Subject: Rover for scanning pasture rows

We breed ryegrass and want to estimate each row's yield without cutting it. Please design a battery rover that one person walks beside. It straddles one row and carries our laser line scanner over it. We'll build about five a year in our own workshop and change them between trials, so they should come apart with ordinary tools. This is a middle-priced research tool.

Our rows are 550 mm apart, with grass up to 300 mm tall. We need a strip at least 450 mm wide, shielded from daylight, and the grass should stand undisturbed where it's measured. The shielding must adjust in height by 120 mm, by hand, and the scanner by a further 250 mm.

The scanner is 179 x 130 x 107 mm, weighs 2.3 kg and runs on 24 V. It has a 70 degree fan and works from 0.7 to 3 m. It mounts on four M6 screws, 136 x 60 mm apart, with two 5 mm dowel holes 136 mm apart. The operator's laptop has a VESA 75 dock.

It should reach 1.2 m/s on wet grass and manage short 10 degree slopes with 15 kg of extra instruments. Allow four hours at an average of 250 W, and a way to carry on all day far from mains. We'd like it under 120 kg, since we load it up a ramp. The trailer bay is 1.5 m wide and 1.8 m long.

People will pull on it and lean on it: allow 250 N where the operator holds it and 200 N on the laptop's support. Ruts can push a driven wheel sideways with 500 N.

It must stop when the operator lets go, even if the software hangs, and have an emergency stop. We must also be able to push it home with a flat battery.

**Design reasoning**

**What the row allows**

The wheels have to run between rows. With a 550 mm track each runs midway between two, and 85 mm tyres leave 465 mm between them. The driven axles' ends narrow that to 353 mm, but behind the scan. The casters run ahead of it. On the same track their axle ends would leave only 432 mm, so they stand 570 mm apart and leave 452 mm.

Four driven wheels would scrub the sward at every turn, and steered wheels need a linkage across the row. I choose two driven wheels at the rear and two casters in front, steered by the difference in wheel speed. Battery and electrics sit at the rear, near the driven axle. That puts about two thirds of the weight on it and keeps the rover short enough for the trailer.

The frame is welded 6063-T6 box section. The side rails are 40 x 100 x 3 mm. The front beam is 40 x 40 x 3 mm, and its underside is 310 mm above the soil. Bent steel goosenecks carry the casters ahead of it. The worst pose has the wheel swung away from its socket: it then takes 136 kg x 9.81 x 382/1225 / 2 = 208 N, on a 320 mm arm. That is 50 MPa in the 32 x 2 mm tube, or 150 MPa at 3 g, against a yield of 235 MPa. A 25 mm tube beneath it shares the load.

The jack bends the front beam with 240 N x 900 mm / 4 = 54 Nm, and the goosenecks with 208 N x 228 mm = 47 Nm. Even added up, that is 20 MPa in its 5,100 mm³, or 60 MPa at 3 g. Beside the welds the jack's part is at most half, so it is (27 + 47) Nm x 3 / 5,100 mm³ = 44 MPa. There the metal yields at about 65 MPa, and elsewhere well above that.

A beam as deep as the side rails would bend a 300 mm blade forward, and free it only when its root is √(300² − 250²) = 166 mm behind the beam's rear face. The shallow beam passes 10 mm above it. A higher beam would clear the blade too, but it would raise the jack on top of it, and with it the lowest position of the light hood.

The front skirt's ribbons still trail over the row, up to 145 mm behind the skirt. A vertical laser fan from my scanner position would meet them there, at 113 mm. So a wedge leans the fan back by 15°. With the hood 40 mm below its highest it meets 300 mm grass 310 mm behind the skirt, or 390 mm with the scanner raised.

**Keeping daylight out**

The hood is 836 mm wide, of 1.5 mm aluminium sheet on a welded rim of 50 x 40 x 2 mm tube. Its rear wall leans out with the fan, and a gable narrows toward the scanner. Above that a cloth shroud opens at hook-and-loop laps to reach the scanner. Rubber skirts close the sides and rear. The front skirt is light cloth, cut over the row into 19 mm ribbons that ride on the grass.

The scanner's window is 1,038 mm up, so 300 mm grass is 738/cos 15° = 764 mm away. With the hood fully down that shrinks to about 650 mm, below the scanner's 0.7 m. The scanner therefore hangs on its own upright with 300 mm of travel, clamped by a knob. A felt pad holds it by friction while the knob is slack.

**Lifting the hood by hand**

Hood, mast and scanner weigh about 230 N, and I allow 240 N. A screw at each side would have to be kept in step, and an electric actuator adds wiring for an adjustment made at rest. One scissor jack on the front beam lifts all three.

The arms are 165 mm between pins and stand at 28.8° when lowest. The screw then pulls 240/tan 28.8° = 437 N, which asks about 0.5 Nm of a 16 mm spanner. Its lead angle is about 3°, so friction holds it. Two pinned collars stop the nut, which gives 149 mm of lift.

The jack lifts ahead of the hood's weight, so the hood wants to tip back. Two 30 mm stainless columns guide it. Close plain bushes would bind once welding has pulled the frame. Four grooved rollers take the tipping load instead, and acetal bushes with 1.5 mm of radial clearance bear only under a knock.

**Driving on wet grass**

At 151 kg, a 10° slope needs 257 N, and I allow 117 N for rolling. Over 175 mm tyre radius and two wheels that is 33 Nm each.

A 270 W motor at 3,000 rpm gives 0.86 Nm. Through 40:1 at 88% that becomes 30 Nm at 75 rpm, or 1.37 m/s. The driver's 25 A for each motor gives 50 Nm for short spells. The 40:1 is a 20:1 planetary gearbox and a 2:1 chain.

Putting the gearmotor on the axle would save the chain. But it is 258 mm long behind its mounting face, and only 177 mm remains between the axle's inner end and the centre line. It would also lie in the grass. The chain raises it to 485 mm above the soil.

Each wheel hangs between two folded 5 mm aluminium cheeks. Their slots are open below, so the wheel drops out with axle, bearings and sprocket. Steel plates bridge the slots under the nuts, and a screw through a closed hole keeps the axle from sliding down.

Each motor has a 1 Nm spring brake, which is 40 Nm at the wheel. With 2 Nm a stop in reverse would reach an estimated 0.55 g, and with the payload aboard the casters lift at about 0.6 g. A latching lever through the rear panel releases it for pushing. Its switch keeps the drives dead while it is latched.

**Power, stopping and cables**

A 24 V, 50 Ah lithium iron phosphate pack sits in a folded box on the cabinet floor. For long days a small generator on the deck feeds a 27.2 V, 10 A charger.

Releasing the hold-to-run lever drops a relay at once. It cuts the driver's enable and lets the brakes close, whatever the controller does. If the relay dropped only a second after a ramp of 0.7 s, a hung controller could drive on for 1.7 s, or 2.3 m at full speed. The mushroom button does the same and also cuts the drives' supply.

Every lead leaves the control box by a plug, and most go down through one split, sealed entry in the deck. The scanner's lead has slack for its travel. The handle's lead runs inside its tube.

**Making five a year**

Five a year pays for no tooling. Tube is sawn and welded, sheet is laser-cut and folded, and pins, axles and bushes are turned. Only the head cover is sintered nylon, because it is a rounded closed shape. Wheels, casters, bearings, gearmotors and most electronics are bought. At the forks and the mast's feet the clamped faces are masked, plated or anodised, since bolts settle into paint.

The frame is welded and coated first, then come casters, drive units, battery, deck and panels. Columns and jack follow, and the finished hood is lowered onto them and pinned. The chain guards split at the height of the side rail, so both halves come off with the drive in place.

**Against the request**

- Mass: missed. Chassis 96, hood 20, scanner carriage 3, wheels and casters 15 and jack 1.5 make about 136 kg against 120. The generator alone is 13 kg and could travel separately, which still leaves 123 kg for the ramp. So it needs clamps that open from above the deck, and over 3 kg more must come out of frame and panels. How the clamps keep rain out of the cabinet while the generator is off, and where the weight comes out, has to be worked out.
- Undisturbed grass: to be tested. The beam's underside lies at 350 - 40 = 310 mm, and the casters' axle ends are 570 - 118 = 452 mm apart. Both gaps are thin, 10 mm over the grass and 2 mm across the strip, so they are to be tested on soft soil and in gentle turns. On the casters' 60 mm trail 1° of swivel already uses up the 1 mm at one side, so they must stand further apart. The ribbons touch the row and leave 300 mm blades about 0.1 s to recover at full speed, so tall swards want a slow walk. With the hood lowest the uncut cloth hangs at about 210 mm, so 300 mm grass needs the hood within 60 mm of its highest.
- Strip: met, about 830 mm between the hood's walls against 450.
- Daylight: to be tested. The side skirts end 135 mm above the soil with the hood 40 mm below its highest, and 26 mm at the lowest. If light reaches the strip, they must be longer.
- Adjustment: met, 149 mm for the hood against 120 and 300 mm for the scanner against 250. Its 0.7 m minimum holds over tall grass only if it is raised when the hood is down.
- Speed: met, 1.37 m/s against 1.2. On the level each wheel needs 107 N x 0.175 m / 2 = 9 Nm of its rated 30.
- Slopes with 15 kg aboard: torque met for short climbs, at 33 Nm against 30 rated and 50 peak. Grip on wet grass is to be tested. Across a slope it tips at about atan(275/557) = 26° without the instruments, and a little sooner with them.
- Running time: met with a new pack, 1,200 Wh / 250 W = 4.8 h against 4. Once age or cold leaves under 1,000 Wh it falls short, so a larger pack or its replacement must be planned. At the pack's 26 V or so the charger's 10 A gives about 260 W, which only just covers the average draw for as long as the generator is refuelled.
- Trailer: met, 1.30 m wide over the handle and 1.55 m long with the casters turned forward, against 1.5 and 1.8 m.
- 250 N at the grip: met in the tube. It bends the 28 x 2.5 mm handle with 113 Nm and twists it with 65 Nm at the upper saddle, 107 MPa combined. From any direction it is at most 250 N x 559 mm / 1,174 mm³ = 119 MPa, against a yield of 235 MPa. The grip's clamp is to be tested, and the saddles' bolts and the cabinet post have to be worked out.
- 200 N on the laptop tray: to be tested. Its post sees only 36 MPa with the load at the far corner, against about 65 beside its welds, but the tray's own corner is unproven.
- 500 N at a wheel: to be tested. The inner cheek's flange sees (250 N x 205 mm + 390 N x 47 mm) / 1,020 mm³ = 68 MPa if its whole length shares the load. But it bears on two 40 mm members, and those strips alone would see 69.6 Nm / 258 mm³ = 270 MPa, above the sheet's yield of about 195 MPa. The true spread has to be calculated, and the flange thickened if it is too narrow. The hold of the fork's rivet nuts is unproven too.
- Stopping: to be tested, first with the wheels raised. Both brakes dropped in reverse give an estimated 0.28 g, and the casters lift at 382/557 = 0.69 g, or about 0.6 g with the payload. From full speed that is a stop in about 0.35 m on the level. The brakes' 2 x 40 Nm / 0.175 m = 457 N holds the 257 N of a loaded 10° slope. They now make every stop for which the lever is let go, so brake wear, the longer stop downhill and the hold on the trailer's ramp are to be tested, since 457 N holds 136 kg only up to asin(457/1,334) = 20°.
- Pushing with a flat battery: to be tested. The levers free the brakes, but rolling alone takes about 107 N, and the gears add drag.
- Scanner and laptop mounts: met. The scanner has its four M6 screws, a round dowel and a diamond pin 136 mm apart, and the laptop its VESA 75 holes.
- Coming apart: met for instruments, panels, wheels and the whole hood, with keys, spanners and pliers. The hood's walls are riveted to each other and stay together.
- Cost: not costed. Whether it is middle-priced must be settled from quotes and workshop hours.

The model that follows doesn't have the generator's clamps, the lighter frame and panels or the wider caster track yet. All must be settled before you weld the first frame.

design.py (build123d, millimetres) builds the pieces and their assembly, and ends with product, the parts list, where each made piece names the folder of its shop programs. Its other words: bodies: what moves as one, the first standing still; joins: how the copies of a body hold; joints: a tree, each at 0 in the pose drawn; stops: copies that meet at the end of a range; loops: pins that close a linkage; couples: gears, screws, belts and cables; rolls: how it runs on the floor; cables: drawn only; order: each copy with the way it comes from, and how far; show: about six seconds of the product at work; along: threaded on before the wire is fixed; carries: the load of its use; yearly: how many are made in a year; spec: the ratings, loads, sizes and flows of such a product; drives: what moves each axis; tools: tool points with their payload; unit: two parts of one bought reducer or screw. Part 1 of 5:

FILE: design.py
"""Walk-beside pasture scanning rover.

A welded aluminium chassis straddles one grass row, on two casters in front and two chain-driven wheels behind.
A scissor jack lifts the light hood, with its mast and line scanner, on rollers along two guide columns.
x runs across the row, y from the front beam to the rear, z up from the soil.
"""

from collections import namedtuple
from math import acos, asin, cos, degrees, pi, radians, sin, sqrt, tan

from build123d import *


SIDES = (-1, 1)  # left, right
UP, DOWN, LEFT, RIGHT, FRONT, BACK = (0, 0, 1), (0, 0, -1), (-1, 0, 0), (1, 0, 0), (0, -1, 0), (0, 1, 0)

# ---------------------------------------------------------------- stock and standard holes
Section = namedtuple("Section", "w h wall")
BEAM = Section(40, 100, 3)
STOUT = Section(40, 40, 3)
TUBE = Section(40, 40, 2)
SLIM = Section(30, 30, 2)
RIM = Section(50, 40, 2)
LEG = Section(35, 35, 2)
HEAD_BAR = Section(30, 60, 2)
SKIN = 1.5  # sheet
PLATE = 5
LUG = 6  # bolted feet
CLEAR = {3: 3.4, 4: 4.5, 5: 5.5, 6: 6.6, 8: 9, 10: 11}  # ISO 273, medium
# The holes of clinch parts and rivet nuts are plugged for coating, and so keep these sizes and bare walls.
CLINCH_HOLE = {3: 4.2, 4: 5.4, 5: 6.4, 6: 8.7}
RIVET_NUT = {5: (7, 8.4, 12), 8: (11, 12.4, 18)}  # body, countersunk head, length
LOOSE = 6.5  # for the M5 screws of panels on welded frames
RIVET_D = 4
RIVET_HOLE = 4.3  # 4.1 once coated
GLAND_HOLE = 16.2  # for M16 x 1.5
VENT_HOLE = 4  # in closed hollows that are welded
# Circular connectors. The socket: its coupling thread, the thread in the panel, its hexagon, and its lengths behind and before the panel.
# The plug: coupling ring, length and tail
Connector = namedtuple("Connector", "thread pitch mount hexagon flange back nose ring length tail")
SIGNAL = Connector(16, 0.75, 16, 20, 3.5, 12, 6, 21, 40, 13)  # M16, 5 A
POWER = Connector(23, 1, 25, 30, 5, 18, 10, 28, 78, 20)  # M23, size 1: 30 A on 4 mm2
SUPPLY = Connector(40, 1.5, 40, 46, 6, 20, 14, 46, 99, 32)  # M40, size 1.5: 70 A on 10 to 16 mm2
CONNECTORS = {"Signal": SIGNAL, "Power": POWER, "Supply": SUPPLY}
SOCKET_PLAY = 0.2

# ---------------------------------------------------------------- chassis
BEAM_TOP = 350
SIDE_X = 470  # middle of the side rails
FRONT_Y = 20  # middle of the front beam
CORNER_BOTTOM = 190
CORNER_BOLT_Z = 215
CABINET_FRONT = 560
CABINET_REAR = 1160
CABINET_TOP = 700
CROSS_BOTTOM = 380
FORK_DY = 120  # from the drive axle to the two members that carry its forks
STRINGER_X = 160
PANEL_SCREW_Z = (400, 650)
DECK_SCREW_X = 430
DECK_T = 3
VENT_SLOT = (120, 6)  # length and width
VENT_PITCH = 16
VENT_COUNT = 6
VENT_X = 300
VENT_Z = 590
FLOOR_W = 620
FLOOR_LIP = 18
FLOOR_T = 3
FLOOR_SCREW_X = 100
INNER_X = SIDE_X - TUBE.w / 2
OUTER_X = SIDE_X + TUBE.w / 2
CABINET_Y = (CABINET_FRONT + CABINET_REAR) / 2
CABINET_D = CABINET_REAR - CABINET_FRONT
CROSS_DY = CABINET_D / 2 - TUBE.w / 2
# The centre of mass lies 382 ahead of the drive axle and 557 high, so the casters lift at 0.7 g (0.6 with the deck's payload).
# Both brakes, dropped at once, give 0.28 g (0.25).
DRIVE_Y = CABINET_Y + CROSS_DY - FORK_DY
MIDDLE_Y = DRIVE_Y - FORK_DY
FLOOR_D = MIDDLE_Y + STOUT.w / 2 - CABINET_FRONT
CROSS_TOP = CROSS_BOTTOM + STOUT.h
DECK_TOP = CABINET_TOP + DECK_T
FLOOR_TOP = CROSS_TOP + FLOOR_T

# ---------------------------------------------------------------- goosenecks and casters
TRACK = 550  # one row pitch
CASTER_TRACK = 570  # leaves 452 between the casters' axle ends, for a strip of 450
LOOP_D = 32
LOOP_WALL = 2
LOOP_R = 96  # on the centre line
LOOP_SPAN = 260  # from the socket to the swivel
LOOP_TOP = 548
LOOP_BOTTOM = 230
LOOP_FOOT = (33.4, 30)  # diameter and length
LOOP_SPIGOT = (27.4, 10)
LOOP_FOOT_TAP = 16
BRACE_D = 25
BRACE_R = 60
BRACE_FROM = 46  # along the loop, from its socket
BRACE_TO = 227
BRACE_TOP = 494
NECK_BOLT = 65  # from the socket
NECK_CORNER = 8
NECK_OUTLINE = [(30, -30), (30, 85), (-18, 85), (-18, 22), (-85, 22), (-85, -18), (-52, -56), (-10, -56)]  # from the socket's axis
CASTER_TOP = 320
CASTER_D = 260
CASTER_TRAIL = 60
TYRE_W = 85
CASTER_PLATE = (140, 112)
CASTER_HOLES = (105, 80)
LOOP_ANGLE = degrees(acos((SIDE_X - CASTER_TRACK / 2) / LOOP_SPAN))
CASTER_Y = FRONT_Y - LOOP_SPAN * sin(radians(LOOP_ANGLE))

# ---------------------------------------------------------------- drive units, from the wheel's centre with x outboard
WHEEL_D = 350
HUB_HALF = 45  # half of the hub's length
CHEEK_X = 60  # outer face
CHEEK_LIP = 2
CHEEK_BOLT_X = 28
CHEEK_BOTTOM = -72
CHEEK_TOE = 76
CHEEK_SHOULDER = 35
CHEEK_WAIST = 102  # half width at the axle
DROP_OUT = 30  # the axle's slot
VALVE_GAP = 44  # the slot's mouth, through which an air chuck reaches the valve
VALVE_R = 58
BEARING_BOLTS = 90  # UCFL204
BEARING_FLANGE = 11
BEARING_PLATE_T = 4
BEARING_PLATE_OUTLINE = [(58, -13), (58, 13), (10, 23), (10, 80), (-10, 80), (-10, 23), (-58, 13), (-58, -13), (0, -25)]  # y and z
BEARING_PLATE_BORE = 32
KEEPER_Z = 70  # above the sprocket's teeth, between the chain's runs
RING_FROM = 2.3
RING_W = 31
AXLE_BORE = 20
AXLE_D = 19.98  # 20 h7
AXLE_HEAD_D = 27
AXLE_HEAD_T = 5
AXLE_TAP = 24
KEY = 6  # DIN 6885 A, 6 x 6
KEY_DEPTH = 3.5
WHEEL_KEY = 50
SPROCKET_KEY = 22
SPACER_D = 28
SPACER_BORE = 20.25
GRASS_DISC_D = 68
GRASS_DISC_T = 2
END_WASHER_D = 30
END_WASHER_T = 4
SPROCKET_L = 28
WHEEL_HUB = 70
MOTOR_HUB = 41
PITCH = 12.7  # chain ISO 606 08B-1
ROLLER_D = 8.5
TOOTH_W = 7.2
LINKS = 70
WHEEL_TEETH = 28
MOTOR_TEETH = 14
GEARBOX_RATIO = 20
GEARBOX_FACE = 72
GEARBOX_PILOT = 35
GEARBOX_PCD = 70
GEARBOX_L = 87
MOTOR_FLANGE = 6
MOTOR_BOLTS = 66
BRACKET_W = 132
BRACKET_HEEL = -45
BRACKET_HEAD = 52
BRACKET_BOLT_Y = 53
TENSION = (-3, 13)  # the gearmotor's travel from a new chain's centres: 3% of wear, or two links
GEARBOX_D = 76
TENSION_X = 48
TENSION_POST = (15, 35)  # square and height
TENSION_BOLT = (45, 5.3)  # length and head
BRAKE_Z = -218  # along the motor
BRAKE_D = 68
YOKE = (74, 82, 12)  # the hand release's bore, outside and width
YOKE_REACH = 60
RELEASE_ANGLE = 12  # degrees
RELEASE_ROD = (8, 94)  # diameter and length
RELEASE_KNOB = 22
RELEASE_SWITCH = (16, 18, 32)  # width, height, length
RELEASE_SWITCH_Y = 50
PLUNGER = (5, 4)  # diameter, and length as the yoke holds it pressed in
RELEASE_SLOT = RELEASE_ROD[0] + TENSION[1] - TENSION[0] + 2  # height: the rod rises with the gearmotor
GUARD_X = 140
GUARD_HALF = 72
GUARD_HEAD = 62
GUARD_FOOT = 26
GUARD_SPLIT = 120  # the lower guard drops out under the side rail, the upper one lifts out over it
GUARD_FOOT_Z = {"lower": (0, GUARD_SPLIT - 1), "upper": (GUARD_SPLIT + 1, 190)}
GUARD_SCREW_Z = {"lower": (15, 100), "upper": (135, 178)}
WASHER_T = 1.6
CHEEK_TOP = CROSS_BOTTOM - WHEEL_D / 2
RING_X = CHEEK_X + RING_FROM
SPROCKET_X = RING_X + RING_W
SHAFT_END = SPROCKET_X + SPROCKET_L - 0.8
WHEEL_PITCH_R, MOTOR_PITCH_R = (PITCH / 2 / sin(pi / teeth) for teeth in (WHEEL_TEETH, MOTOR_TEETH))
CHAIN_FREE = LINKS - (WHEEL_TEETH + MOTOR_TEETH) / 2
CENTRES = PITCH / 4 * (CHAIN_FREE + sqrt(CHAIN_FREE**2 - 2 * ((WHEEL_TEETH - MOTOR_TEETH) / pi) ** 2))
TENSION_RISE = CENTRES - GEARBOX_D / 2 - TENSION_BOLT[1] - CHEEK_TOP - PLATE - TENSION_POST[1]  # of the bolt's head above its post

# ---------------------------------------------------------------- hood
HOOD_W = 836
SHIM = 2  # between the rim and the side and rear walls, packed to suit the welded rim
HOOD_FRONT = 55
HOOD_BOTTOM = 255
ROOF_TOP = 780
RIM_BOTTOM = 670
HOOD_D = 350
WALL_RETURN = 28
WALL_PLAY = 1  # at each end of the side walls
WALL_RIVET_Z = (360, 500, 640)
WALL_RIVET_IN = 18  # from the end walls' outer faces
WALL_EDGE = 330  # the front wall ends behind the beam, well above the grass
TAIL_KNEE = 655  # under the rim the rear wall leans out with the laser's fan
TAIL_HEEL = 300
TAIL_LEAN = 20  # degrees
TAIL_RELIEF = 8  # between its bends and its returns
TAIL_RIVETS = (40, 190, 340)  # down the slope
RIM_SCREW_X = (-360, -120, 120, 360)
RIM_SCREW_DY = 100
ROOF_LIP = 62
ROOF_SCREW_X = 395
ROOF_SCREW_Z = 748
GABLE_BASE = 770  # width at the roof
GABLE_NECK = 260  # width under the shroud
GABLE_TOP = 1065
GABLE_Y = 210
GABLE_D = 260
GABLE_CAP = (255, 56)  # width and depth
GABLE_LAND = 5
TIE_X = 190
TIE_Z = 800
TIE_HOLE = 5
CLAMP_X = 400  # the two cable clamps on the roof's right end
CLAMP_Y = (115, 335)
CLAMP_H = 15  # to the cable's middle
CLAMP_D = 18
SKIRT_T = 2
SKIRT_BOTTOM = 135
SKIRT_SLIT = 3
SKIRT_SLIT_TOP = 235
SKIRT_PITCH = 60
SKIRT_SLITS = 7
RIBBON = (20, 0.5)  # the front skirt is light cloth, cut into ribbons over the row: pitch and thickness
RIBBONS = 24
RIBBON_SLIT = 1
RIBBON_HEM = 175
RIBBON_TOP = 320
STRIP_W = 20
STRIP_T = 3
SKIRT_SCREW_X = (-390, -130, 130, 390)
SKIRT_SCREW_DY = (-195, 0, 195)
SHROUD_W = 264  # inside the cloth
SHROUD_FRONT = 4
SHROUD_D = 290
SHROUD_TOP = 1470
CLOTH = 1  # thickness
COLLAR_LIP = 32
COLLAR_CORNER = 12
COLLAR_OPENING = (232, 194)  # for the laser fan
COLLAR_OPENING_Y = 182
STRAP_W = 20
STRAP_T = 1.2
SHROUD_R = 10
TAPE = (25, 2)  # hook-and-loop, which closes the shroud's two laps: width and thickness
LAP_RUN = 20  # over which the front panel rises onto the lap
HOOD_Y = HOOD_FRONT + HOOD_D / 2
TAIL_KICK = (TAIL_KNEE - TAIL_HEEL) * tan(radians(TAIL_LEAN))
TAIL_SLOPE = (TAIL_KNEE - TAIL_HEEL) / cos(radians(TAIL_LEAN))
HEM_D = HOOD_D + TAIL_KICK
RIM_TOP = RIM_BOTTOM + RIM.h
RIM_Z = RIM_BOTTOM + RIM.h / 2
RIM_X = (HOOD_W + RIM.w) / 2 + SHIM
RIM_Y = HOOD_Y + SHIM / 2
RIM_DY = (HOOD_D + SHIM + RIM.w) / 2
WALL_TOP = ROOF_TOP - 2 * SKIN
SHROUD_Y = SHROUD_FRONT + SHROUD_D / 2
SHROUD_H = SHROUD_TOP - GABLE_TOP

# ---------------------------------------------------------------- guide columns
COLUMN_D = 30
COLUMN_WALL = 3
COLUMN_Y = 490
COLUMN_TOP = 950
COLUMN_FOOT = (40, 110)
COLUMN_BOLTS = 80
COLUMN_SET = 3  # length of the slots that line it up with its sleeve
SLEEVE_D = 45
SLEEVE_BORE = 37
SLEEVE_SEAT = 38
SLEEVE_BOTTOM = 490
SLEEVE_L = 390
BUSH_L = 25
BUSH_FLANGE = 3
BUSH_PRESS = 0.08  # interference
BUSH_BORE = 33  # clear of the column by what welding pulls; the bushes bear only under a knock
BUSH_SCREW_Z = 12  # a screw keeps each bush from creeping out
# The jack lifts ahead of the hood's weight, which presses each sleeve's upper roller on the front of its column and the lower one on the back,
# with 90 N each. Their grooves centre the hood.
ROLLER = (28, 18)  # rim diameter and width
ROLLER_WAIST = 22
ROLLER_GROOVE = 16  # radius
ROLLER_Z = 52  # from the sleeve's ends
ROLLER_WINDOW = (30, 8)  # height of the cut in the sleeve, and its floor from the axis
ROLLER_LUG = (52, 30)  # length and height
ROLLER_STUD = 17
ROLLER_DY = (COLUMN_D + ROLLER_WAIST) / 2
STOP_D = 48
STOP_BORE = 30.1
STOP_H = 15
GUSSET_R = 35
GUSSET_HOLE = 45.4
GUSSET_OUTLINE = [(-8, 0), (-8, -105), (-42, -105), (-42, -78), (-100, -78), (-100, -43), (-25, 24)]  # from the column's axis
REST_DROP = 112  # from the bushes to the collars, on which the hood rests while the jack is out

# ---------------------------------------------------------------- scissor jack
ARM_L = 165  # between the eyes
ARM_T = 2
ARM_EAR = 14  # radius
ARM_WEB_END = 28
LOWER_W = 37
UPPER_W = 32
JACK_T = 3
JACK_PLAY = 0.5
JACK_PINS = 36  # between the two pins of foot and saddle
FOOT_L = 130
SECTOR_MODULE = 2  # the arms mesh at foot and saddle, so both sides keep one angle
SECTOR_TEETH = 4
SECTOR_FROM = 95  # degrees from the arm to its first tooth
SECTOR_BACKLASH = 0.4
FOOT_PIN = 22  # height of the pins
FOOT_TOE = 18
FOOT_BOLTS = 104
SADDLE_L = 60
SADDLE_PIN = 30  # depth of the pins
PIN_LAND = 11
PIN_HOLE = 8
PIN_D = 7.92
PIN_HEAD = 12
PIN_HEAD_T = 2.5
PIN_GROOVE = 6  # for DIN 6799 6
PIN_GROOVE_W = 0.75
PIN_TAIL = 2
TRUNNION_HOLE = 20
TRUNNION_D = 19.92
TRUNNION_HEAD = 24
TRUNNION_GROOVE = 19  # for DIN 471 20
TRUNNION_GROOVE_W = 1.3
TRUNNION_FLAT = 8
TRUNNION_FLAT_L = 22
SCREW_D = 12  # Tr12 x 2
SCREW_LEAD = 2
SCREW_THREAD = 338
JOURNAL_HOLE = 8
JOURNAL_D = 7.95
JOURNAL_L = 42
THRUST_D = 19  # thrust ball bearing F8-19M
THRUST_T = 7
THRUST_RACE = 2
SCREW_PLAY = 0.2
SCREW_COLLAR_D = 18
SCREW_COLLAR_L = 10
SCREW_STOPS = (138, 325)  # from the shoulder to the faces that stop the nut: 40 up and 110 down at the hood
BOSS_D = 19
BOSS_NECK = 25
BOSS_L = 45
BOSS_BORE_L = 21
BOSS_HEX = 16  # for a ratchet spanner, the size of the rover's M10 bolts
CROSS_PIN_D = 3
BOSS_PIN_Z = 12
FOOT_W, SADDLE_W = (w + 2 * (JACK_PLAY + JACK_T) for w in (LOWER_W, UPPER_W))
JACK_LOW = BEAM_TOP + FOOT_PIN
JACK_HIGH = RIM_BOTTOM - SADDLE_PIN
ELBOW_Z = (JACK_LOW + JACK_HIGH) / 2
ELBOW_X = JACK_PINS / 2 + sqrt(ARM_L**2 - (ELBOW_Z - JACK_LOW) ** 2)
ARM_ANGLE = degrees(asin((ELBOW_Z - JACK_LOW) / ARM_L))

# ---------------------------------------------------------------- mast and scanner
MAST_Y = 320
KNEE_Z = 820  # where the legs start to lean
LEG_LEAN = 25  # degrees
HEAD_Z = 1530
HEAD_BAR_L = 330
POST_X = -108
MAST_FOOT = (46, 112)
MAST_BOLTS = 80
MAST_HOLE = 13  # under thick washers: 2.5 each way for the two weldments
MAST_WASHER_T = 4
RIM_BOSS_D = 22  # wider than the foot's hole wherever the foot sits
RIM_BOSS_HOLE = 22.25
RIM_BOSS_TAP = 24
PLATE_CORNER = 5
HEAD_OUTLINE = [(-132, 6), (-84, 6), (-84, 50), (-50, 82), (100, 82), (100, MAST_Y - 35), (138, MAST_Y - 23), (138, MAST_Y + 23), (-138, MAST_Y + 23),
                (-138, MAST_Y - 23), (-98, MAST_Y - 35), (-98, 100), (-132, 60)]
COVER = (180, 110, 95)  # width, depth, height
COVER_Y = 160
COVER_WALL = 3
COVER_R = 10
COVER_EAR = 9
COVER_EAR_X = 60
COVER_GLAND_Z = 45
AERIAL_HOLE = 12.2
COAX_NOTCH = (4, 6)  # open below, so that the cover goes over the plugged lead: width and height
WHIP_X = -145
SCANNER = (179, 130, 107)  # width, depth, height
# The fan leans back. It meets 300 mm grass 310 behind the front skirt, and 390 with the carriage up: 165 to 245 after the skirt's ribbons have let
# the blades go, which is 0.12 to 0.18 s at top speed. The front beam passes 10 above them.
SCANNER_TILT = 15  # degrees
WEDGE = (20, 20, 70)  # width, thickness at its middle, height
WINDOW_DROP = 61  # below the middle of the scanner's plate
SCANNER_TRAVEL = 300
SCANNER_PLATE = (160, 8, 88)  # width, thickness, height
SCANNER_PLATE_Z = 1116
SCANNER_BOLTS = (136, 60)
DOWEL_X = 68
DOWEL_D = 5
DOWEL_SEAT = 4.98
# The round dowel places the scanner and the diamond pin clocks it. Its lands stand square to the line between the two, which leaves their
# distance 0.18 free each way. Its head sits on the plate, captive under the scanner.
DIAMOND_D = 4.95  # over the lands
DIAMOND_LAND = 1
DIAMOND_WAIST = 3.6  # across its relieved sides
DIAMOND_HEAD = 6.5  # length
DIAMOND_SHANK = 3
DIAMOND_SEAT = 2.98
PLATE_SCREW_DZ = 24
PLATE_SINK = 3
PLATE_SINK_D = 10
IMU_X = -38
IMU_SCREWS = 52
UPRIGHT_Y = 258
UPRIGHT_BOTTOM = 1075
UPRIGHT_TOP = 1612
LIFT_GRIP = (18, 45)  # diameter and length
LIFT_GRIP_Z = 1590
UPRIGHT_HOLE = 32
TICK = 0.3  # depth
TICK_PITCH = 10
TICK_L = (8, 16)  # short and long
GUIDE_W = 70
GUIDE_H = 56
GUIDE_D = 45
GUIDE_PLAY = 0.1  # at the two faces that the clamp and the felt press it to
CLAMP_PAD = (4, 33.5, 55.6)  # thickness, width, height
CLAMP_PLAY = 0.6
FELT = (28, 5, 26)  # SAE F-3, 0.1 MPa at a tenth of squeeze: width, thickness, height
FELT_SQUEEZE = 0.5
FELT_Z = -13  # low in the guide, where the scanner's overhang bears
GUIDE_SCREW_X = 27
GUIDE_SCREW_DY = -15
GIB_SCREW_DZ = 18
GUIDE_TAP = 13
KNOB_STUD = 100
STOP_HEAD = 8.5
CAP_GLAND = (-108, 160)  # x and y
HEAD_TOP = HEAD_Z + PLATE
CAP_TOP = HEAD_Z - GUIDE_H
POST_Y = HOOD_FRONT - RIM.w / 2
LEG_L = (HEAD_Z - KNEE_Z) / cos(radians(LEG_LEAN))
GUIDE_DATUM = -SLIM.w / 2 - GUIDE_PLAY
GUIDE_FLANK = SLIM.w / 2 + CLAMP_PAD[0] + CLAMP_PLAY
GUIDE_OPEN = SLIM.w / 2 + FELT[1] - FELT_SQUEEZE
GUIDE_FRONT = GUIDE_OPEN - GUIDE_D

# ---------------------------------------------------------------- handle and deck
HANDLE_D = 28
HANDLE_WALL = 2.5
HANDLE_R = 84
HANDLE_BOTTOM = 505
HANDLE_Z = 810  # the level run
HANDLE_REACH = 260
HANDLE_RISE = 350
HANDLE_LEAN = 35  # degrees
HANDLE_BOLT_Z = (530, 630)
POST_SLEEVE_D = 22  # takes the squeeze of each bolt
POST_SLEEVE_HOLE = 22.25
NOTCH_SCREW_Y = 630
SADDLE = (20, 40, 30)  # depth, width, height
SADDLE_WEB = 12
GRIP_L = 130
STOP_BUTTON = (700, 555)  # y and z
SIDE_SOCKET = (660, 640)  # y and z
GENERATOR = (266, 450, 300)  # width, length, height
GENERATOR_XY = (-308, 820)
GENERATOR_FEET = (190, 340)
BOX = (230, 470, 124)  # width, depth, height
BOX_XY = (285, 855)
BOX_T = 2
BOX_LID_LIP = 32
BOX_SCREW_DY = 150
BOX_SCREW_DZ = 14
BOX_GAP = 0.8
GASKET_W = 10
GASKET_T = 6
GASKET_SQUEEZE = 2
SEAL_T = 1  # sealing washers as fitted
MOUNT_H = 20
MOUNT_X = 80
MOUNT_Y = (-217, 217)
# The sockets in the box's left wall, from the front; their plugs stand in the open over the deck
SIDE_KINDS = {"grip": "Signal", "stop": "Signal", "CAN": "Signal", "left tail": "Signal", "right tail": "Signal", "resistor": "Power",
              "left motor": "Power", "right motor": "Power", "battery": "Supply"}
FINGER_GAP = 24  # between their coupling rings
ENTRY = (80, 210, 17)  # the split frame that seals their cables into the deck: width, length, height
ENTRY_XY = (0, 900)
ENTRY_OPENING = (56, 170)  # every plug passes it
ENTRY_BOLTS = (56, 192)
ENTRY_PITCH = 16
ENTRY_CABLES = {"grip": 5, "stop": 5, "CAN": 4, "left tail": 7, "right tail": 7, "resistor": 8, "left motor": 8, "right motor": 8, "minus": 8,
                "plus": 8}  # their diameters
PAYLOAD_XY = (-105, 960)
PORT_Z = 70
KEY_SWITCH = (-95, 80)  # y and z on the box
KEY_HOLE = 22.3  # for a 22 mm switch
BOARD = (150, 84, 1.6)  # length, width, thickness
BOARD_CORNER = 3
BOARD_XY = (-10, -163)
BOARD_HOLES = (140, 74)
STANDOFF_H = 12
# The middles of the board's keyed sockets
SOCKETS = {"supply": (-56, 35), "left brake": (-42, 35), "left encoder": (-25, 35), "CAN": (-7, 35), "right encoder": (11, 35),
           "right brake": (28, 35), "contactor": (42, 35),
           "stop": (56, 35), "driver": (-50, -35), "left release": (-35, -35), "data": (-20, -35), "grip": (24, -35),
           "right release": (39, -35), "key": (50, -35), "resistor": (61, -35)}
STAND_Y = 730
TRAY = (230, 320, 18)  # width, depth, lip
TRAY_X = 390
TRAY_TOP = 950
TRAY_T = 3
STAND_ARM_L = 190
VESA = 75  # holes VESA 75, M4
BATTERY_BOX = (353, 172, 205)  # width, depth, height
BATTERY_Y = 680
BATTERY_LIP = 23
BATTERY_GLAND_DY = (-58, -20, 20, 58)  # plus, minus, CAN, charger
BATTERY_GLAND_Z = 588
BATTERY_SCREW_Z = (40, 165)
BATTERY_FOOT_DY = 68
LINER = (280, 130, 10)  # width, height, thickness
PACK = (290, 149, 150)  # width, depth, height
PACK_BOLTS = (250, 100)
CHARGER_XY = (260, 760)
RESISTOR_XY = (-258, 690)
DECK_GLAND = (-110, 830)  # x and y
EARTH_XY = (90, 860)  # the studs of floor and deck, one over the other
EARTH_LUG_T = 0.8
GREEN_Y = 374
GREEN_WINDOW = 40
HANDLE_X = OUTER_X + SADDLE_WEB + HANDLE_D / 2
HANDLE_Y = CABINET_Y - CROSS_DY
BOX_Z = DECK_TOP + MOUNT_H
BATTERY_GLAND_Y = [BATTERY_Y + dy for dy in BATTERY_GLAND_DY]
PACK_TOP = FLOOR_TOP + PACK[2]

# Bought units that stand on two flanges: length, width, height, distance of the two screws
Unit = namedtuple("Unit", "l w h screws")
DRIVER = Unit(86, 90, 40, 100)
CONTACTOR = Unit(46, 46, 55, 62)
FUSE_BLOCK = Unit(66, 40, 35, 80)
CONVERTER = Unit(72, 55, 25, 86)
MANAGER = Unit(150, 80, 30, 164)
MAIN_FUSE = Unit(56, 26, 25, 70)
HUB = Unit(80, 56, 28, 94)
BYPASS = Unit(64, 22, 28, 80)
CHOPPER = Unit(70, 44, 30, 84)
RESISTOR = Unit(128, 72, 42, 142)
CHARGER = Unit(180, 90, 55, 194)
RECEIVER = Unit(100, 70, 35, 114)
GREEN = Unit(80, 55, 45, 94)
IMU = Unit(38, 30, 18, IMU_SCREWS)
UNIT_FLANGE = 3


# ================================================================ places
def spot(way, x, y, z):
    """A point on a face, with its z axis along the way out of that face."""
    return Location(Plane((x, y, z), z_dir=way))


def along_x(x, z=0):
    """Lays a round piece's z axis along x."""
    return Pos(x, 0, z) * Rot(0, 90, 0)


def on(place, spots):
    return [place * s for s in spots]


def corners(way, across, along):
    """Four spots about the origin, on a face that looks up or down."""
    return [spot(way, i * across / 2, j * along / 2, 0) for i in SIDES for j in SIDES]


def unit_screws(unit):
    return [spot(UP, s * unit.screws / 2, 0, 0) for s in SIDES]


TURN = {-1: Rot(0, 0, 180), 1: Rot(0, 0, 0)}  # the left or front copy is the other one turned round
FLIP = {-1: Rot(0, 180, 0), 1: Rot(0, 0, 0)}  # a flat piece serves the left side turned over

FRONT_BEAM_AT = Pos(0, FRONT_Y, BEAM_TOP - STOUT.h / 2)
SIDE_RAIL_AT = [Pos(s * SIDE_X, FRONT_Y + STOUT.w / 2, BEAM_TOP - BEAM.h / 2) for s in SIDES]
CORNER_AT = [Pos(s * SIDE_X, FRONT_Y, CORNER_BOTTOM) for s in SIDES]
POST_AT = [Pos(i * SIDE_X, CABINET_Y + j * CROSS_DY, BEAM_TOP) * Rot(0, 0, turn)
           for i, j, turn in ((1, -1, 0), (1, 1, 90), (-1, 1, 180), (-1, -1, 270))]
CROSS_AT = [Pos(0, CABINET_Y + s * CROSS_DY, CROSS_BOTTOM + STOUT.h / 2) * TURN[s] for s in SIDES]
MIDDLE_AT = Pos(0, MIDDLE_Y, CROSS_BOTTOM + STOUT.h / 2)
SHORT_POST_AT = [Pos(s * SIDE_X, MIDDLE_Y, BEAM_TOP) * TURN[s] for s in SIDES]
TOP_RAIL_AT = [Pos(0, CABINET_Y + s * CROSS_DY, CABINET_TOP - TUBE.h / 2) * TURN[s] for s in SIDES]
STRINGER_AT = [Pos(x, CABINET_Y, CABINET_TOP - TUBE.h / 2) for x in (-SIDE_X, -STRINGER_X, STRINGER_X, SIDE_X)]
END_PANEL_AT = [Pos(0, CABINET_Y + s * CABINET_D / 2, CROSS_BOTTOM) * TURN[s] for s in SIDES]
SIDE_PANEL_AT = [Pos(s * OUTER_X, CABINET_Y, BEAM_TOP) * TURN[s] for s in SIDES]
DECK_AT, FLOOR_AT = Pos(0, CABINET_Y, CABINET_TOP), Pos(0, CABINET_FRONT + FLOOR_D / 2, CROSS_TOP)
ENTRY_AT = Pos(*ENTRY_XY, DECK_TOP)
LOOP_AT = [Pos(s * SIDE_X, FRONT_Y, BEAM_TOP) * Rot(0, 0, 270 - s * (90 - LOOP_ANGLE)) for s in SIDES]
LOOP_FOOT_AT = [Pos(s * SIDE_X, FRONT_Y, LOOP_BOTTOM) for s in SIDES]
NECK_AT = [Pos(s * SIDE_X, FRONT_Y, BEAM_TOP + LUG / 2) * FLIP[s] for s in SIDES]
CASTER_AT = [Pos(s * CASTER_TRACK / 2, CASTER_Y, CASTER_TOP) for s in SIDES]
CASTER_WHEEL_AT = [Pos(s * CASTER_TRACK / 2, CASTER_Y + CASTER_TRAIL, CASTER_D / 2) * along_x(0) for s in SIDES]
DRIVE_AT = [Pos(s * TRACK / 2, DRIVE_Y, WHEEL_D / 2) * TURN[s] for s in SIDES]
CHEEK_AT = [drive * TURN[s] for drive in DRIVE_AT for s in SIDES]  # inner, outer, inner, outer
MOTOR_AT = [drive * along_x(GEARBOX_FACE, CENTRES) for drive in DRIVE_AT]
BRAKE_AT = [motor * TURN[s] for s, motor in zip(SIDES, MOTOR_AT)]  # clocked so that both releases point to the rear
RELEASE_AT = [brake * spot(BACK, 0, YOKE_REACH, BRAKE_Z) for brake in BRAKE_AT]
TENSION_AT = [drive * Pos(TENSION_X, 0, CHEEK_TOP + PLATE) for drive in DRIVE_AT]
COLUMN_AT = [Pos(s * SIDE_X, COLUMN_Y, 0) for s in SIDES]
STOP_AT = [column * Pos(0, 0, SLEEVE_BOTTOM - BUSH_FLANGE - REST_DROP - STOP_H) * TURN[s] for s, column in zip(SIDES, COLUMN_AT)]
SLEEVE_AT = [column * Pos(0, 0, SLEEVE_BOTTOM) for column in COLUMN_AT]
BUSH_ENDS = [Location(), Pos(0, 0, SLEEVE_L) * Rot(180, 0, 0)]
# Each roller's place is on the inner face of its lug, with z toward the column and x away from the sleeve.
ROLLER_AT = [sleeve * end * Location(Plane((-s * SLEEVE_D / 2, ROLLER_DY, ROLLER_Z), x_dir=BACK, z_dir=(s, 0, 0)))
             for s, sleeve in zip(SIDES, SLEEVE_AT) for end in BUSH_ENDS]
ROLLER_MIDDLE_AT = [place * Pos(0, 0, SLEEVE_D / 2) for place in ROLLER_AT]
RIM_END_AT = [Pos(0, RIM_Y + s * RIM_DY, RIM_Z) * TURN[s] for s in SIDES]
RIM_SIDE_AT = [Pos(s * RIM_X, RIM_Y, RIM_Z) * Rot(0, 0, -90 * s) for s in SIDES]
END_WALL_AT = [Pos(0, HOOD_Y + s * HOOD_D / 2, HOOD_BOTTOM) * TURN[s] for s in SIDES]
SIDE_WALL_AT = [Pos(s * HOOD_W / 2, HOOD_Y, HOOD_BOTTOM) * TURN[s] for s in SIDES]
SIDE_SHEET_AT = [Pos(SKIN - HOOD_W, 0, 0) * SIDE_WALL_AT[1], SIDE_WALL_AT[1]]  # one flat piece serves both sides
TAIL_SLOPE_AT = Pos(0, 0, TAIL_KNEE - HOOD_BOTTOM) * Rot(TAIL_LEAN, 0, 0)  # on the rear wall, at its knee, with z up the slope
END_HEM_AT = [END_WALL_AT[0] * Pos(0, 0, WALL_EDGE - HOOD_BOTTOM), END_WALL_AT[1] * Pos(0, TAIL_KICK, 0)]
END_STRIP_AT = [hem * Pos(0, t, 0) for hem, t in zip(END_HEM_AT, (RIBBON[1], SKIRT_T))]
SIDE_HEM_AT = [Pos(0, TAIL_KICK / 2, 0) * wall for wall in SIDE_WALL_AT]
ROOF_AT, GABLE_AT = Pos(0, HOOD_Y, ROOF_TOP), Pos(0, GABLE_Y, ROOF_TOP)
COLLAR_AT, CAP_AT = Pos(0, SHROUD_Y, GABLE_TOP), Pos(0, SHROUD_Y, CAP_TOP)
MAST_FOOT_AT = [*(Pos(s * RIM_X, MAST_Y, RIM_TOP) for s in SIDES), Pos(POST_X, POST_Y, RIM_TOP) * Rot(0, 0, 90)]
GABLE_CAP_AT = Pos(0, GABLE_Y + (GABLE_D - GABLE_CAP[1]) / 2 - SKIN, GABLE_TOP - SKIN)
HEAD_AT, HEAD_BAR_AT, COVER_AT = Pos(0, 0, HEAD_Z), Pos(0, MAST_Y, HEAD_TOP + HEAD_BAR.h / 2), Pos(0, COVER_Y, HEAD_TOP)
GUIDE_AT, UPRIGHT_AT = Pos(0, UPRIGHT_Y, CAP_TOP + GUIDE_H / 2), Pos(0, UPRIGHT_Y, UPRIGHT_BOTTOM)
WEDGE_AT, WEDGE_FACE = Pos(0, UPRIGHT_Y - SLIM.w / 2, SCANNER_PLATE_Z), Pos(0, -WEDGE[1], 0) * Rot(SCANNER_TILT, 0, 0)
SCANNER_PLATE_AT = WEDGE_AT * WEDGE_FACE * Rot(90, 0, 0)
SCANNER_AT = WEDGE_AT * WEDGE_FACE * Pos(0, -SCANNER_PLATE[1] - SCANNER[1] / 2, -WINDOW_DROP)
IMU_AT = WEDGE_AT * WEDGE_FACE * Pos(IMU_X, 0, 0) * Rot(-90, 0, 90)
FOOT_AT, SADDLE_AT = Pos(0, FRONT_Y, BEAM_TOP), Pos(0, FRONT_Y, RIM_BOTTOM) * Rot(180, 0, 0)
ELBOW_AT = [Pos(s * ELBOW_X, FRONT_Y, ELBOW_Z) for s in SIDES]
PIN_AT = [Pos(s * JACK_PINS / 2, FRONT_Y - w / 2, z) * Rot(-90, 0, 0) for w, z in ((FOOT_W, JACK_LOW), (SADDLE_W, JACK_HIGH)) for s in SIDES]
LEAD_SCREW_AT = ELBOW_AT[1] * along_x(-TRUNNION_FLAT - SCREW_PLAY)
SCREW_COLLAR_AT = [LEAD_SCREW_AT * Pos(0, 0, z) for z in (-SCREW_STOPS[0], -SCREW_STOPS[1] - SCREW_COLLAR_L)]
BOSS_AT = ELBOW_AT[1] * along_x(TRUNNION_FLAT + THRUST_T)
HANDLE_AT = Pos(HANDLE_X, HANDLE_Y, HANDLE_BOTTOM)
GRIP_AT = Pos(HANDLE_X + HANDLE_REACH, HANDLE_Y, HANDLE_Z) * Rot(HANDLE_LEAN, 0, 0) * Pos(0, 0, HANDLE_RISE)
STOP_BUTTON_AT = Pos(OUTER_X + SKIN, *STOP_BUTTON) * Rot(0, 90, 0)
GENERATOR_AT, BOX_AT = Pos(*GENERATOR_XY, DECK_TOP), Pos(*BOX_XY, BOX_Z)
LID_AT, BOARD_AT = BOX_AT * Pos(0, 0, BOX[2] + GASKET_T - GASKET_SQUEEZE + BOX_T), BOX_AT * Pos(*BOARD_XY, STANDOFF_H)
DRIVER_AT, CONTACTOR_AT, SENSE_FUSE_AT, FUSE_BLOCK_AT, HUB_AT, BYPASS_AT, CHOPPER_AT, *CONVERTER_AT = (
    BOX_AT * Pos(x, y, BOX_T) for x, y in ((-36, 115), (66, 130), (66, 86), (62, 0), (-40, -12), (60, 185), (-38, 43), (-42, -80), (58, -87)))
KEY_SWITCH_AT = BOX_AT * spot(RIGHT, BOX[0] / 2, *KEY_SWITCH)
STAND_AT, TRAY_AT = Pos(SIDE_X, STAND_Y, DECK_TOP), Pos(TRAY_X, STAND_Y, TRAY_TOP)
STAND_ARM_AT = Pos(SIDE_X + (SLIM.w - STAND_ARM_L) / 2, STAND_Y, TRAY_TOP - TRAY_T - SLIM.h / 2)
EARTH_AT = [Pos(*EARTH_XY, FLOOR_TOP), MIDDLE_AT * Location(Plane((EARTH_XY[0], STOUT.w / 2, 0), x_dir=RIGHT, z_dir=BACK)),
            Pos(*EARTH_XY, CABINET_TOP) * Rot(180, 0, 0)]  # floor, frame, deck
BATTERY_AT, CHARGER_AT = Pos(0, BATTERY_Y, FLOOR_TOP), Pos(*CHARGER_XY, FLOOR_TOP) * Rot(0, 0, 90)
RESISTOR_AT = Pos(*RESISTOR_XY, FLOOR_TOP) * Rot(0, 0, 90)
MANAGER_AT = Pos(-40, BATTERY_Y + 10, PACK_TOP)
MAIN_FUSE_AT, CHARGE_FUSE_AT = (Pos(95, y, PACK_TOP) for y in (BATTERY_GLAND_Y[0], BATTERY_GLAND_Y[3]))
GREEN_AT = Pos(0, GREEN_Y, ROOF_TOP)

# ================================================================ hole patterns, each shared by the pieces that it joins
NECK_BOLTS = [[spot(UP, s * (SIDE_X - NECK_BOLT), FRONT_Y, BEAM_TOP), spot(UP, s * SIDE_X, FRONT_Y + NECK_BOLT, BEAM_TOP)] for s in SIDES]
CORNER_BOLTS = [spot(FRONT, s * SIDE_X, FRONT_Y - STOUT.w / 2, CORNER_BOLT_Z) for s in SIDES]
CASTER_BOLTS = corners(DOWN, *CASTER_HOLES)
FOOT_SCREWS = [spot(UP, s * FOOT_BOLTS / 2, FRONT_Y, BEAM_TOP) for s in SIDES]
SADDLE_SCREWS = [spot(DOWN, s * JACK_PINS / 2, FRONT_Y, RIM_BOTTOM) for s in SIDES]
COLUMN_SCREWS = [spot(UP, 0, s * COLUMN_BOLTS / 2, BEAM_TOP) for s in SIDES]
SHORT_POST_VENT = spot(LEFT, -STOUT.w / 2, 0, (CROSS_BOTTOM - BEAM_TOP) / 2)
POST_SCREWS = [spot(way, way[0] * TUBE.w / 2, way[1] * TUBE.w / 2, z - BEAM_TOP) for way in (RIGHT, FRONT) for z in PANEL_SCREW_Z]
HANDLE_POST_SCREWS = POST_SCREWS[:1] + POST_SCREWS[2:]  # the handle takes the place of one
NOTCH_SCREW = [spot(RIGHT, OUTER_X, NOTCH_SCREW_Y, CABINET_TOP - TUBE.h / 2)]
RAIL_SCREW = [spot(BACK, 0, TUBE.w / 2, 0)]
PANEL_SCREWS = [s for post in POST_AT for s in on(post, POST_SCREWS)] + [rail * RAIL_SCREW[0] for rail in CROSS_AT + TOP_RAIL_AT]
DECK_RAIL_SCREWS = [spot(UP, x, 0, TUBE.h / 2) for x in (-DECK_SCREW_X, 0, DECK_SCREW_X)]
STRINGER_SCREW = [spot(UP, 0, 0, TUBE.h / 2)]
DECK_SCREWS = [s for rail in TOP_RAIL_AT for s in on(rail, DECK_RAIL_SCREWS)] + [rail * STRINGER_SCREW[0] for rail in STRINGER_AT[:3]]
FLOOR_SCREWS = [spot(UP, s * FLOOR_SCREW_X, 0, STOUT.h / 2) for s in SIDES]
FOOT_PLATE_BOLTS = [spot(UP, 0, s * MAST_BOLTS / 2, 0) for s in SIDES]
MAST_SCREWS = [on(foot, FOOT_PLATE_BOLTS) for foot in MAST_FOOT_AT]
STAND_BOLTS = on(Pos(SIDE_X, STAND_Y, CABINET_TOP), FOOT_PLATE_BOLTS)
HANDLE_BOLTS = [spot(LEFT, INNER_X, HANDLE_Y, z) for z in HANDLE_BOLT_Z]
FORK_BOLTS = [spot(DOWN, CHEEK_BOLT_X, s * FORK_DY, CHEEK_TOP) for s in SIDES]
FORK_SEATS = [s for cheek in CHEEK_AT for s in on(cheek, FORK_BOLTS)]
FLOOR_SEATS = [s for member in (CROSS_AT[0], MIDDLE_AT) for s in on(member, FLOOR_SCREWS)]
BEARING_SCREWS = [spot(RIGHT, CHEEK_X, s * BEARING_BOLTS / 2, 0) for s in SIDES]
KEEPER_SCREW = [spot(RIGHT, CHEEK_X, 0, KEEPER_Z)]
BRACKET_SCREWS = [spot(UP, CHEEK_BOLT_X, s * BRACKET_BOLT_Y, CHEEK_TOP) for s in SIDES]
GUARD_SCREWS = {half: [spot(RIGHT, CHEEK_X, s * (GUARD_HALF + GUARD_FOOT - 9), z) for s in SIDES for z in rows]
                for half, rows in GUARD_SCREW_Z.items()}
GEARBOX_SCREWS = corners(UP, GEARBOX_PCD / sqrt(2), GEARBOX_PCD / sqrt(2))
MOTOR_SCREWS = on(Pos(0, 0, -GEARBOX_L), corners(DOWN, MOTOR_BOLTS, MOTOR_BOLTS))
BUSH_SCREW = spot(RIGHT, SLEEVE_D / 2, 0, BUSH_SCREW_Z)
SLEEVE_SCREWS = [end * BUSH_SCREW for end in BUSH_ENDS]
BOSS_PIN, SCREW_COLLAR_PIN = spot(RIGHT, 0, 0, BOSS_PIN_Z), spot(RIGHT, 0, 0, SCREW_COLLAR_L / 2)
CROSS_PINS = [BOSS_AT * BOSS_PIN, *(collar * SCREW_COLLAR_PIN for collar in SCREW_COLLAR_AT)]
END_WALL_SCREWS = [spot(FRONT, x, 0, RIM_Z - HOOD_BOTTOM) for x in RIM_SCREW_X]
SIDE_WALL_SCREWS = [spot(LEFT, 0, s * RIM_SCREW_DY, RIM_Z - HOOD_BOTTOM) for s in SIDES]
END_RIM_SEATS = [on(wall * Pos(0, gap, 0), END_WALL_SCREWS) for wall, gap in zip(END_WALL_AT, (0, SHIM))]
SIDE_RIM_SEATS = [on(wall * Pos(SHIM, 0, 0), SIDE_WALL_SCREWS) for wall in SIDE_WALL_AT]
SHIM_AT = [Location(Plane(s.position, x_dir=DOWN, z_dir=Plane(s).z_dir)) for wall in (END_RIM_SEATS[1], *SIDE_RIM_SEATS) for s in wall]
END_ROOF_SCREWS = [spot(BACK, s * ROOF_SCREW_X, 0, ROOF_SCREW_Z - HOOD_BOTTOM) for s in SIDES]
SIDE_ROOF_SCREWS = [spot(RIGHT, 0, 0, ROOF_SCREW_Z - HOOD_BOTTOM)]
END_SKIRT_SCREWS = [spot(BACK, x, 0, STRIP_W / 2) for x in SKIRT_SCREW_X]
SIDE_SKIRT_SCREWS = [spot(RIGHT, 0, dy, STRIP_W / 2) for dy in SKIRT_SCREW_DY]
END_RIVET_SPOTS = [spot((s, 0, 0), s * HOOD_W / 2, -WALL_RIVET_IN, z - HOOD_BOTTOM) for s in SIDES for z in WALL_RIVET_Z]
TAIL_RIVET_SPOTS = [TAIL_SLOPE_AT * spot((s, 0, 0), s * HOOD_W / 2, -WALL_RIVET_IN, -down) for s in SIDES for down in TAIL_RIVETS]
WALL_RIVETS = on(END_WALL_AT[0], END_RIVET_SPOTS) + on(END_WALL_AT[1], TAIL_RIVET_SPOTS)
TIES = [spot(FRONT, s * TIE_X, -GABLE_D / 2, TIE_Z - ROOF_TOP) for s in SIDES]
CLAMP_AT = [Pos(CLAMP_X, y, ROOF_TOP) for y in CLAMP_Y]
GUIDE_SCREWS = {way: [spot(way, s * GUIDE_SCREW_X, GUIDE_SCREW_DY, way[2] * GUIDE_H / 2) for s in SIDES] for way in (UP, DOWN)}
GIB_SCREWS = [spot(BACK, i * GUIDE_SCREW_X, GUIDE_OPEN, j * GIB_SCREW_DZ) for i in SIDES for j in SIDES]
KNOB_SPOT = spot(RIGHT, GUIDE_W / 2, 0, 0)
UPRIGHT_STOPS = [spot(LEFT, -SLIM.w / 2, UPRIGHT_Y, z) for z in (CAP_TOP - SKIN - SCANNER_TRAVEL - STOP_HEAD / 2, HEAD_TOP + STOP_HEAD / 2)]
LIFT_GRIPS = [spot((s, 0, 0), s * SLIM.w / 2, UPRIGHT_Y, LIFT_GRIP_Z) for s in SIDES]
PLATE_SCREWS = [spot(UP, 0, s * PLATE_SCREW_DZ, 0) for s in SIDES]
SCANNER_SCREWS = on(Pos(0, 0, SCANNER_PLATE[1]), corners(DOWN, *SCANNER_BOLTS))
DOWELS = [spot(UP, s * DOWEL_X, 0, SCANNER_PLATE[1]) for s in SIDES]
DOWEL_AT = [SCANNER_PLATE_AT * Pos(s * DOWEL_X, 0, 0) for s in SIDES]
COVER_SCREWS = corners(UP, 2 * COVER_EAR_X, COVER[1] + 2 * COVER_EAR)
COVER_GLANDS = [spot((s, 0, 0), s * (COVER[0] / 2 - COVER_WALL), 0, COVER_GLAND_Z) for s in SIDES]
AERIAL_SPOT, COAX_SPOT = spot(UP, 0, 0, COVER[2] - COVER_WALL), spot(BACK, -COVER_EAR_X / 2, COVER[1] / 2, COAX_NOTCH[1] / 2)
WHIP_SPOT, CAP_GLAND_SPOT = spot(UP, WHIP_X, MAST_Y, HEAD_TOP + HEAD_BAR.h), spot(UP, *CAP_GLAND, CAP_TOP - SKIN)
STOP_BUTTON_SCREWS = [spot(DOWN, 0, s * 24, 0) for s in SIDES]
SIDE_PORT, DECK_GLAND_SPOT = spot(RIGHT, OUTER_X, *SIDE_SOCKET), spot(UP, *DECK_GLAND, CABINET_TOP)
GENERATOR_SCREWS = corners(DOWN, *GENERATOR_FEET)
MOUNTS = [spot(UP, s * MOUNT_X, y, 0) for s in SIDES for y in MOUNT_Y]
RING_ROOM = [CONNECTORS[kind].ring + FINGER_GAP for kind in SIDE_KINDS.values()]

SIDE_PORTS = {name: spot(LEFT, BOX_T - BOX[0] / 2, sum(RING_ROOM[:k]) + (RING_ROOM[k] - sum(RING_ROOM)) / 2, PORT_Z)
              for k, name in enumerate(SIDE_KINDS)}
FRONT_PORTS = {name: spot(FRONT, x, BOX_T - BOX[1] / 2, PORT_Z) for name, x in (("head", -70), ("greenness", 0), ("laptop", 70))}
PORTS = {name: BOX_AT * s for name, s in (SIDE_PORTS | FRONT_PORTS).items()}
PORT_KINDS = SIDE_KINDS | dict.fromkeys(FRONT_PORTS, "Signal")
ENTRY_SCREWS = corners(UP, *ENTRY_BOLTS)
ENTRY_HOLES = {name: spot(UP, 0, (k - (len(ENTRY_CABLES) - 1) / 2) * ENTRY_PITCH, 0) for k, name in enumerate(ENTRY_CABLES)}
LID_SCREWS = [spot((i, 0, 0), i * BOX[0] / 2, j * BOX_SCREW_DY, BOX[2] - BOX_SCREW_DZ) for i in SIDES for j in SIDES]
BOX_UNITS = [(DRIVER_AT, DRIVER), (CONTACTOR_AT, CONTACTOR), (FUSE_BLOCK_AT, FUSE_BLOCK), (HUB_AT, HUB), (BYPASS_AT, BYPASS),
             (SENSE_FUSE_AT, MAIN_FUSE), (CHOPPER_AT, CHOPPER), *((at, CONVERTER) for at in CONVERTER_AT)]
BOX_UNIT_SCREWS = [s for at, unit in BOX_UNITS for s in on(at, unit_screws(unit))]
BOARD_SCREWS, LAPTOP_SCREWS, PACK_SCREWS = corners(UP, *BOARD_HOLES), corners(DOWN, VESA, VESA), corners(DOWN, *PACK_BOLTS)
BATTERY_LIP_X = BATTERY_BOX[0] / 2 + BATTERY_LIP - 8
BATTERY_FEET = corners(UP, 2 * BATTERY_LIP_X, 2 * BATTERY_FOOT_DY)
BATTERY_COVER_SCREWS = [spot(BACK, s * BATTERY_LIP_X, BATTERY_BOX[1] / 2, z) for s in SIDES for z in BATTERY_SCREW_Z]
BATTERY_GLANDS = [spot(RIGHT, BATTERY_BOX[0] / 2 - SKIN, y, BATTERY_GLAND_Z) for y in BATTERY_GLAND_Y]
PACK_UNIT_SCREWS = [s for at, unit in ((MANAGER_AT, MANAGER), (MAIN_FUSE_AT, MAIN_FUSE), (CHARGE_FUSE_AT, MAIN_FUSE)) for s in on(at, unit_screws(unit))]


# ================================================================ features that many pieces share
def block(x0, x1, y0, y1, z0, z1, mode=Mode.ADD):
    with Locations(((x0 + x1) / 2, (y0 + y1) / 2, (z0 + z1) / 2)):
        Box(abs(x1 - x0), abs(y1 - y0), abs(z1 - z0), mode=mode)


def barrel(d, z0, z1, at=(Location(),), mode=Mode.ADD):
    """A cylinder along the z axis of each place."""
    with Locations(*(place * Pos(0, 0, (z0 + z1) / 2) for place in at)):
        Cylinder(d / 2, abs(z1 - z0), mode=mode)


def holes(spots, d, at=Location(), under=7, over=9):
    """Holes through the wall at each spot; at is the piece's own place among the spots."""
    barrel(d, -under, over, on(at.inverse(), spots), Mode.SUBTRACT)


def seats(spots, size, at=Location()):
    """Countersunk holes for rivet nuts."""
    body, head, _ = RIVET_NUT[size]
    with Locations(*on(at.inverse(), spots)):
        CounterSinkHole(body / 2, head / 2, depth=5, counter_sink_angle=90)


def tube(section, plane, start, end):
    """A length of box section along the plane's normal."""
    with BuildSketch(plane.offset(start)) as ring:
        Rectangle(section.w, section.h)
        Rectangle(section.w - 2 * section.wall, section.h - 2 * section.wall, mode=Mode.SUBTRACT)
    extrude(ring.sketch, amount=end - start)


def plate(plane, points, t, radius=0, mode=Mode.ADD):
    """A flat outline with rounded corners, t thick along the plane's normal."""
    with BuildSketch(plane) as outline:
        Polygon(*points, align=None)
        if radius:
            fillet(outline.vertices(), radius)
    extrude(outline.sketch, amount=t, dir=plane.z_dir, mode=mode)


def pad(w, d, z0, z1, radius, xy=(0, 0), mode=Mode.ADD):
    """A rectangle with rounded corners, from z0 to z1."""
    with BuildSketch(Plane((*xy, z0))) as outline:
        RectangleRounded(w, d, radius)
    extrude(outline.sketch, amount=z1 - z0, mode=mode)


def turned(profile):
    """A profile of (diameter, z) revolved about z."""
    with BuildSketch(Plane.XZ) as half:
        Polygon(*((d / 2, z) for d, z in profile), align=None)
    revolve(half.sketch, Axis.Z)


def hexagon(across_flats, z0, z1, mode=Mode.ADD):
    with BuildSketch(Plane.XY.offset(z0)) as outline:
        RegularPolygon(across_flats / 2, 6, major_radius=False)
    extrude(outline.sketch, amount=z1 - z0, mode=mode)


def folded(plane, points, t, start, end, radius=None):
    """Folded sheet. One face runs through the points, and the sheet lies on their left."""
    radius = radius or (t if t < PLATE else 1.5 * t)
    line = [Vector(p) for p in points]
    lefts = [Vector(0, 0, 1).cross((b - a).normalized()) for a, b in zip(line, line[1:])]
    other = [p + shift * t for p, shift in zip(line, [lefts[0], *((a + b) / (1 + a.dot(b)) for a, b in zip(lefts, lefts[1:])), lefts[-1]])]
    with BuildSketch(plane.offset(start)) as section:
        Polygon(*line, *reversed(other), align=None)
        for p, q, a, b in zip(line[1:], other[1:], lefts, lefts[1:]):
            outside, inside = (p, q) if a.cross(b).Z > 0 else (q, p)
            fillet(section.vertices().sort_by_distance(inside)[0], radius)
            fillet(min(section.vertices(), key=lambda v: (Vector(v) - outside).length), radius + t)
    extrude(section.sketch, amount=end - start, dir=plane.z_dir)


def channel(w, h):
    """The outside of a U, w wide, whose legs stand h up or hang -h down."""
    points = [(-w / 2, h), (-w / 2, 0), (w / 2, 0), (w / 2, h)]
    return points if h > 0 else points[::-1]


def tray(w, d, h, t, corner=None):
    """A sheet with four folded walls that end short of the corners."""
    corner = corner or 2 * t + 0.5
    folded(Plane.XZ, channel(w, h), t, corner - d / 2, d / 2 - corner)
    folded(Plane.YZ, channel(d, h), t, corner - w / 2, w / 2 - corner)


def bent_tube(points, d, wall, radius):
    with BuildLine() as path:
        FilletPolyline(*points, radius=radius)
    with BuildSketch(Plane(points[0], z_dir=Vector(points[1]) - Vector(points[0]))) as ring:
        Circle(d / 2)
        Circle(d / 2 - wall, mode=Mode.SUBTRACT)
    sweep(ring.sketch, path.line)


# ================================================================ chassis
def make_front_beam():
    """Shallower than the side rails, so that it passes over 300 mm grass."""
    with BuildPart() as beam:
        tube(STOUT, Plane.YZ, -INNER_X, INNER_X)
        seats([pair[0] for pair in NECK_BOLTS], 8, FRONT_BEAM_AT)
        seats(FOOT_SCREWS, 5, FRONT_BEAM_AT)
    return beam.part


def make_corner_socket():
    with BuildPart() as socket:
        tube(STOUT, Plane.XY, 0, BEAM_TOP - CORNER_BOTTOM)
        holes(CORNER_BOLTS[1:], CLEAR[8], CORNER_AT[1])
    return socket.part


SIDE_RAIL_L = CABINET_REAR - FRONT_Y - STOUT.w / 2


def make_side_rail():
    with BuildPart() as rail:
        tube(BEAM, Plane.XZ, -SIDE_RAIL_L, 0)
        seats([NECK_BOLTS[1][1]], 8, SIDE_RAIL_AT[1])
        holes(on(COLUMN_AT[1], COLUMN_SCREWS), CLEAR[8], SIDE_RAIL_AT[1], under=BEAM.h)
    return rail.part


def make_cabinet_post():
    with BuildPart() as post:
        tube(TUBE, Plane.XY, 0, CABINET_TOP - BEAM_TOP)
        seats(POST_SCREWS, 5)
    return post.part


def make_handle_post():
    with BuildPart() as post:
        tube(TUBE, Plane.XY, 0, CABINET_TOP - BEAM_TOP)
        seats(HANDLE_POST_SCREWS, 5)
        holes(HANDLE_BOLTS, POST_SLEEVE_HOLE, POST_AT[0], under=TUBE.w)
    return post.part


def make_post_sleeve():
    """Welded into both walls of the post and dressed flush. It is clamped between the handle's saddle and a thick washer."""
    with BuildPart() as sleeve:
        barrel(POST_SLEEVE_D, -TUBE.w, 0)
        holes([Location()], CLEAR[8], under=TUBE.w)
    return sleeve.part


def make_cross_member():
    with BuildPart() as member:
        tube(STOUT, Plane.YZ, -INNER_X, INNER_X)
        seats(FLOOR_SCREWS + RAIL_SCREW, 5)
    return member.part


def make_middle_member():
    with BuildPart() as member:
        tube(STOUT, Plane.YZ, -OUTER_X, OUTER_X)
        seats([s for s in FORK_SEATS if s.position.Y < DRIVE_Y], 8, MIDDLE_AT)
        seats(FLOOR_SCREWS, 5)
        seats([EARTH_AT[1]], 5, MIDDLE_AT)
    return member.part


def make_rear_member():
    with BuildPart() as member:
        tube(STOUT, Plane.YZ, -INNER_X, INNER_X)
        seats([s for s in FORK_SEATS if s.position.Y > DRIVE_Y], 8, CROSS_AT[1])
        seats(RAIL_SCREW, 5)
    return member.part
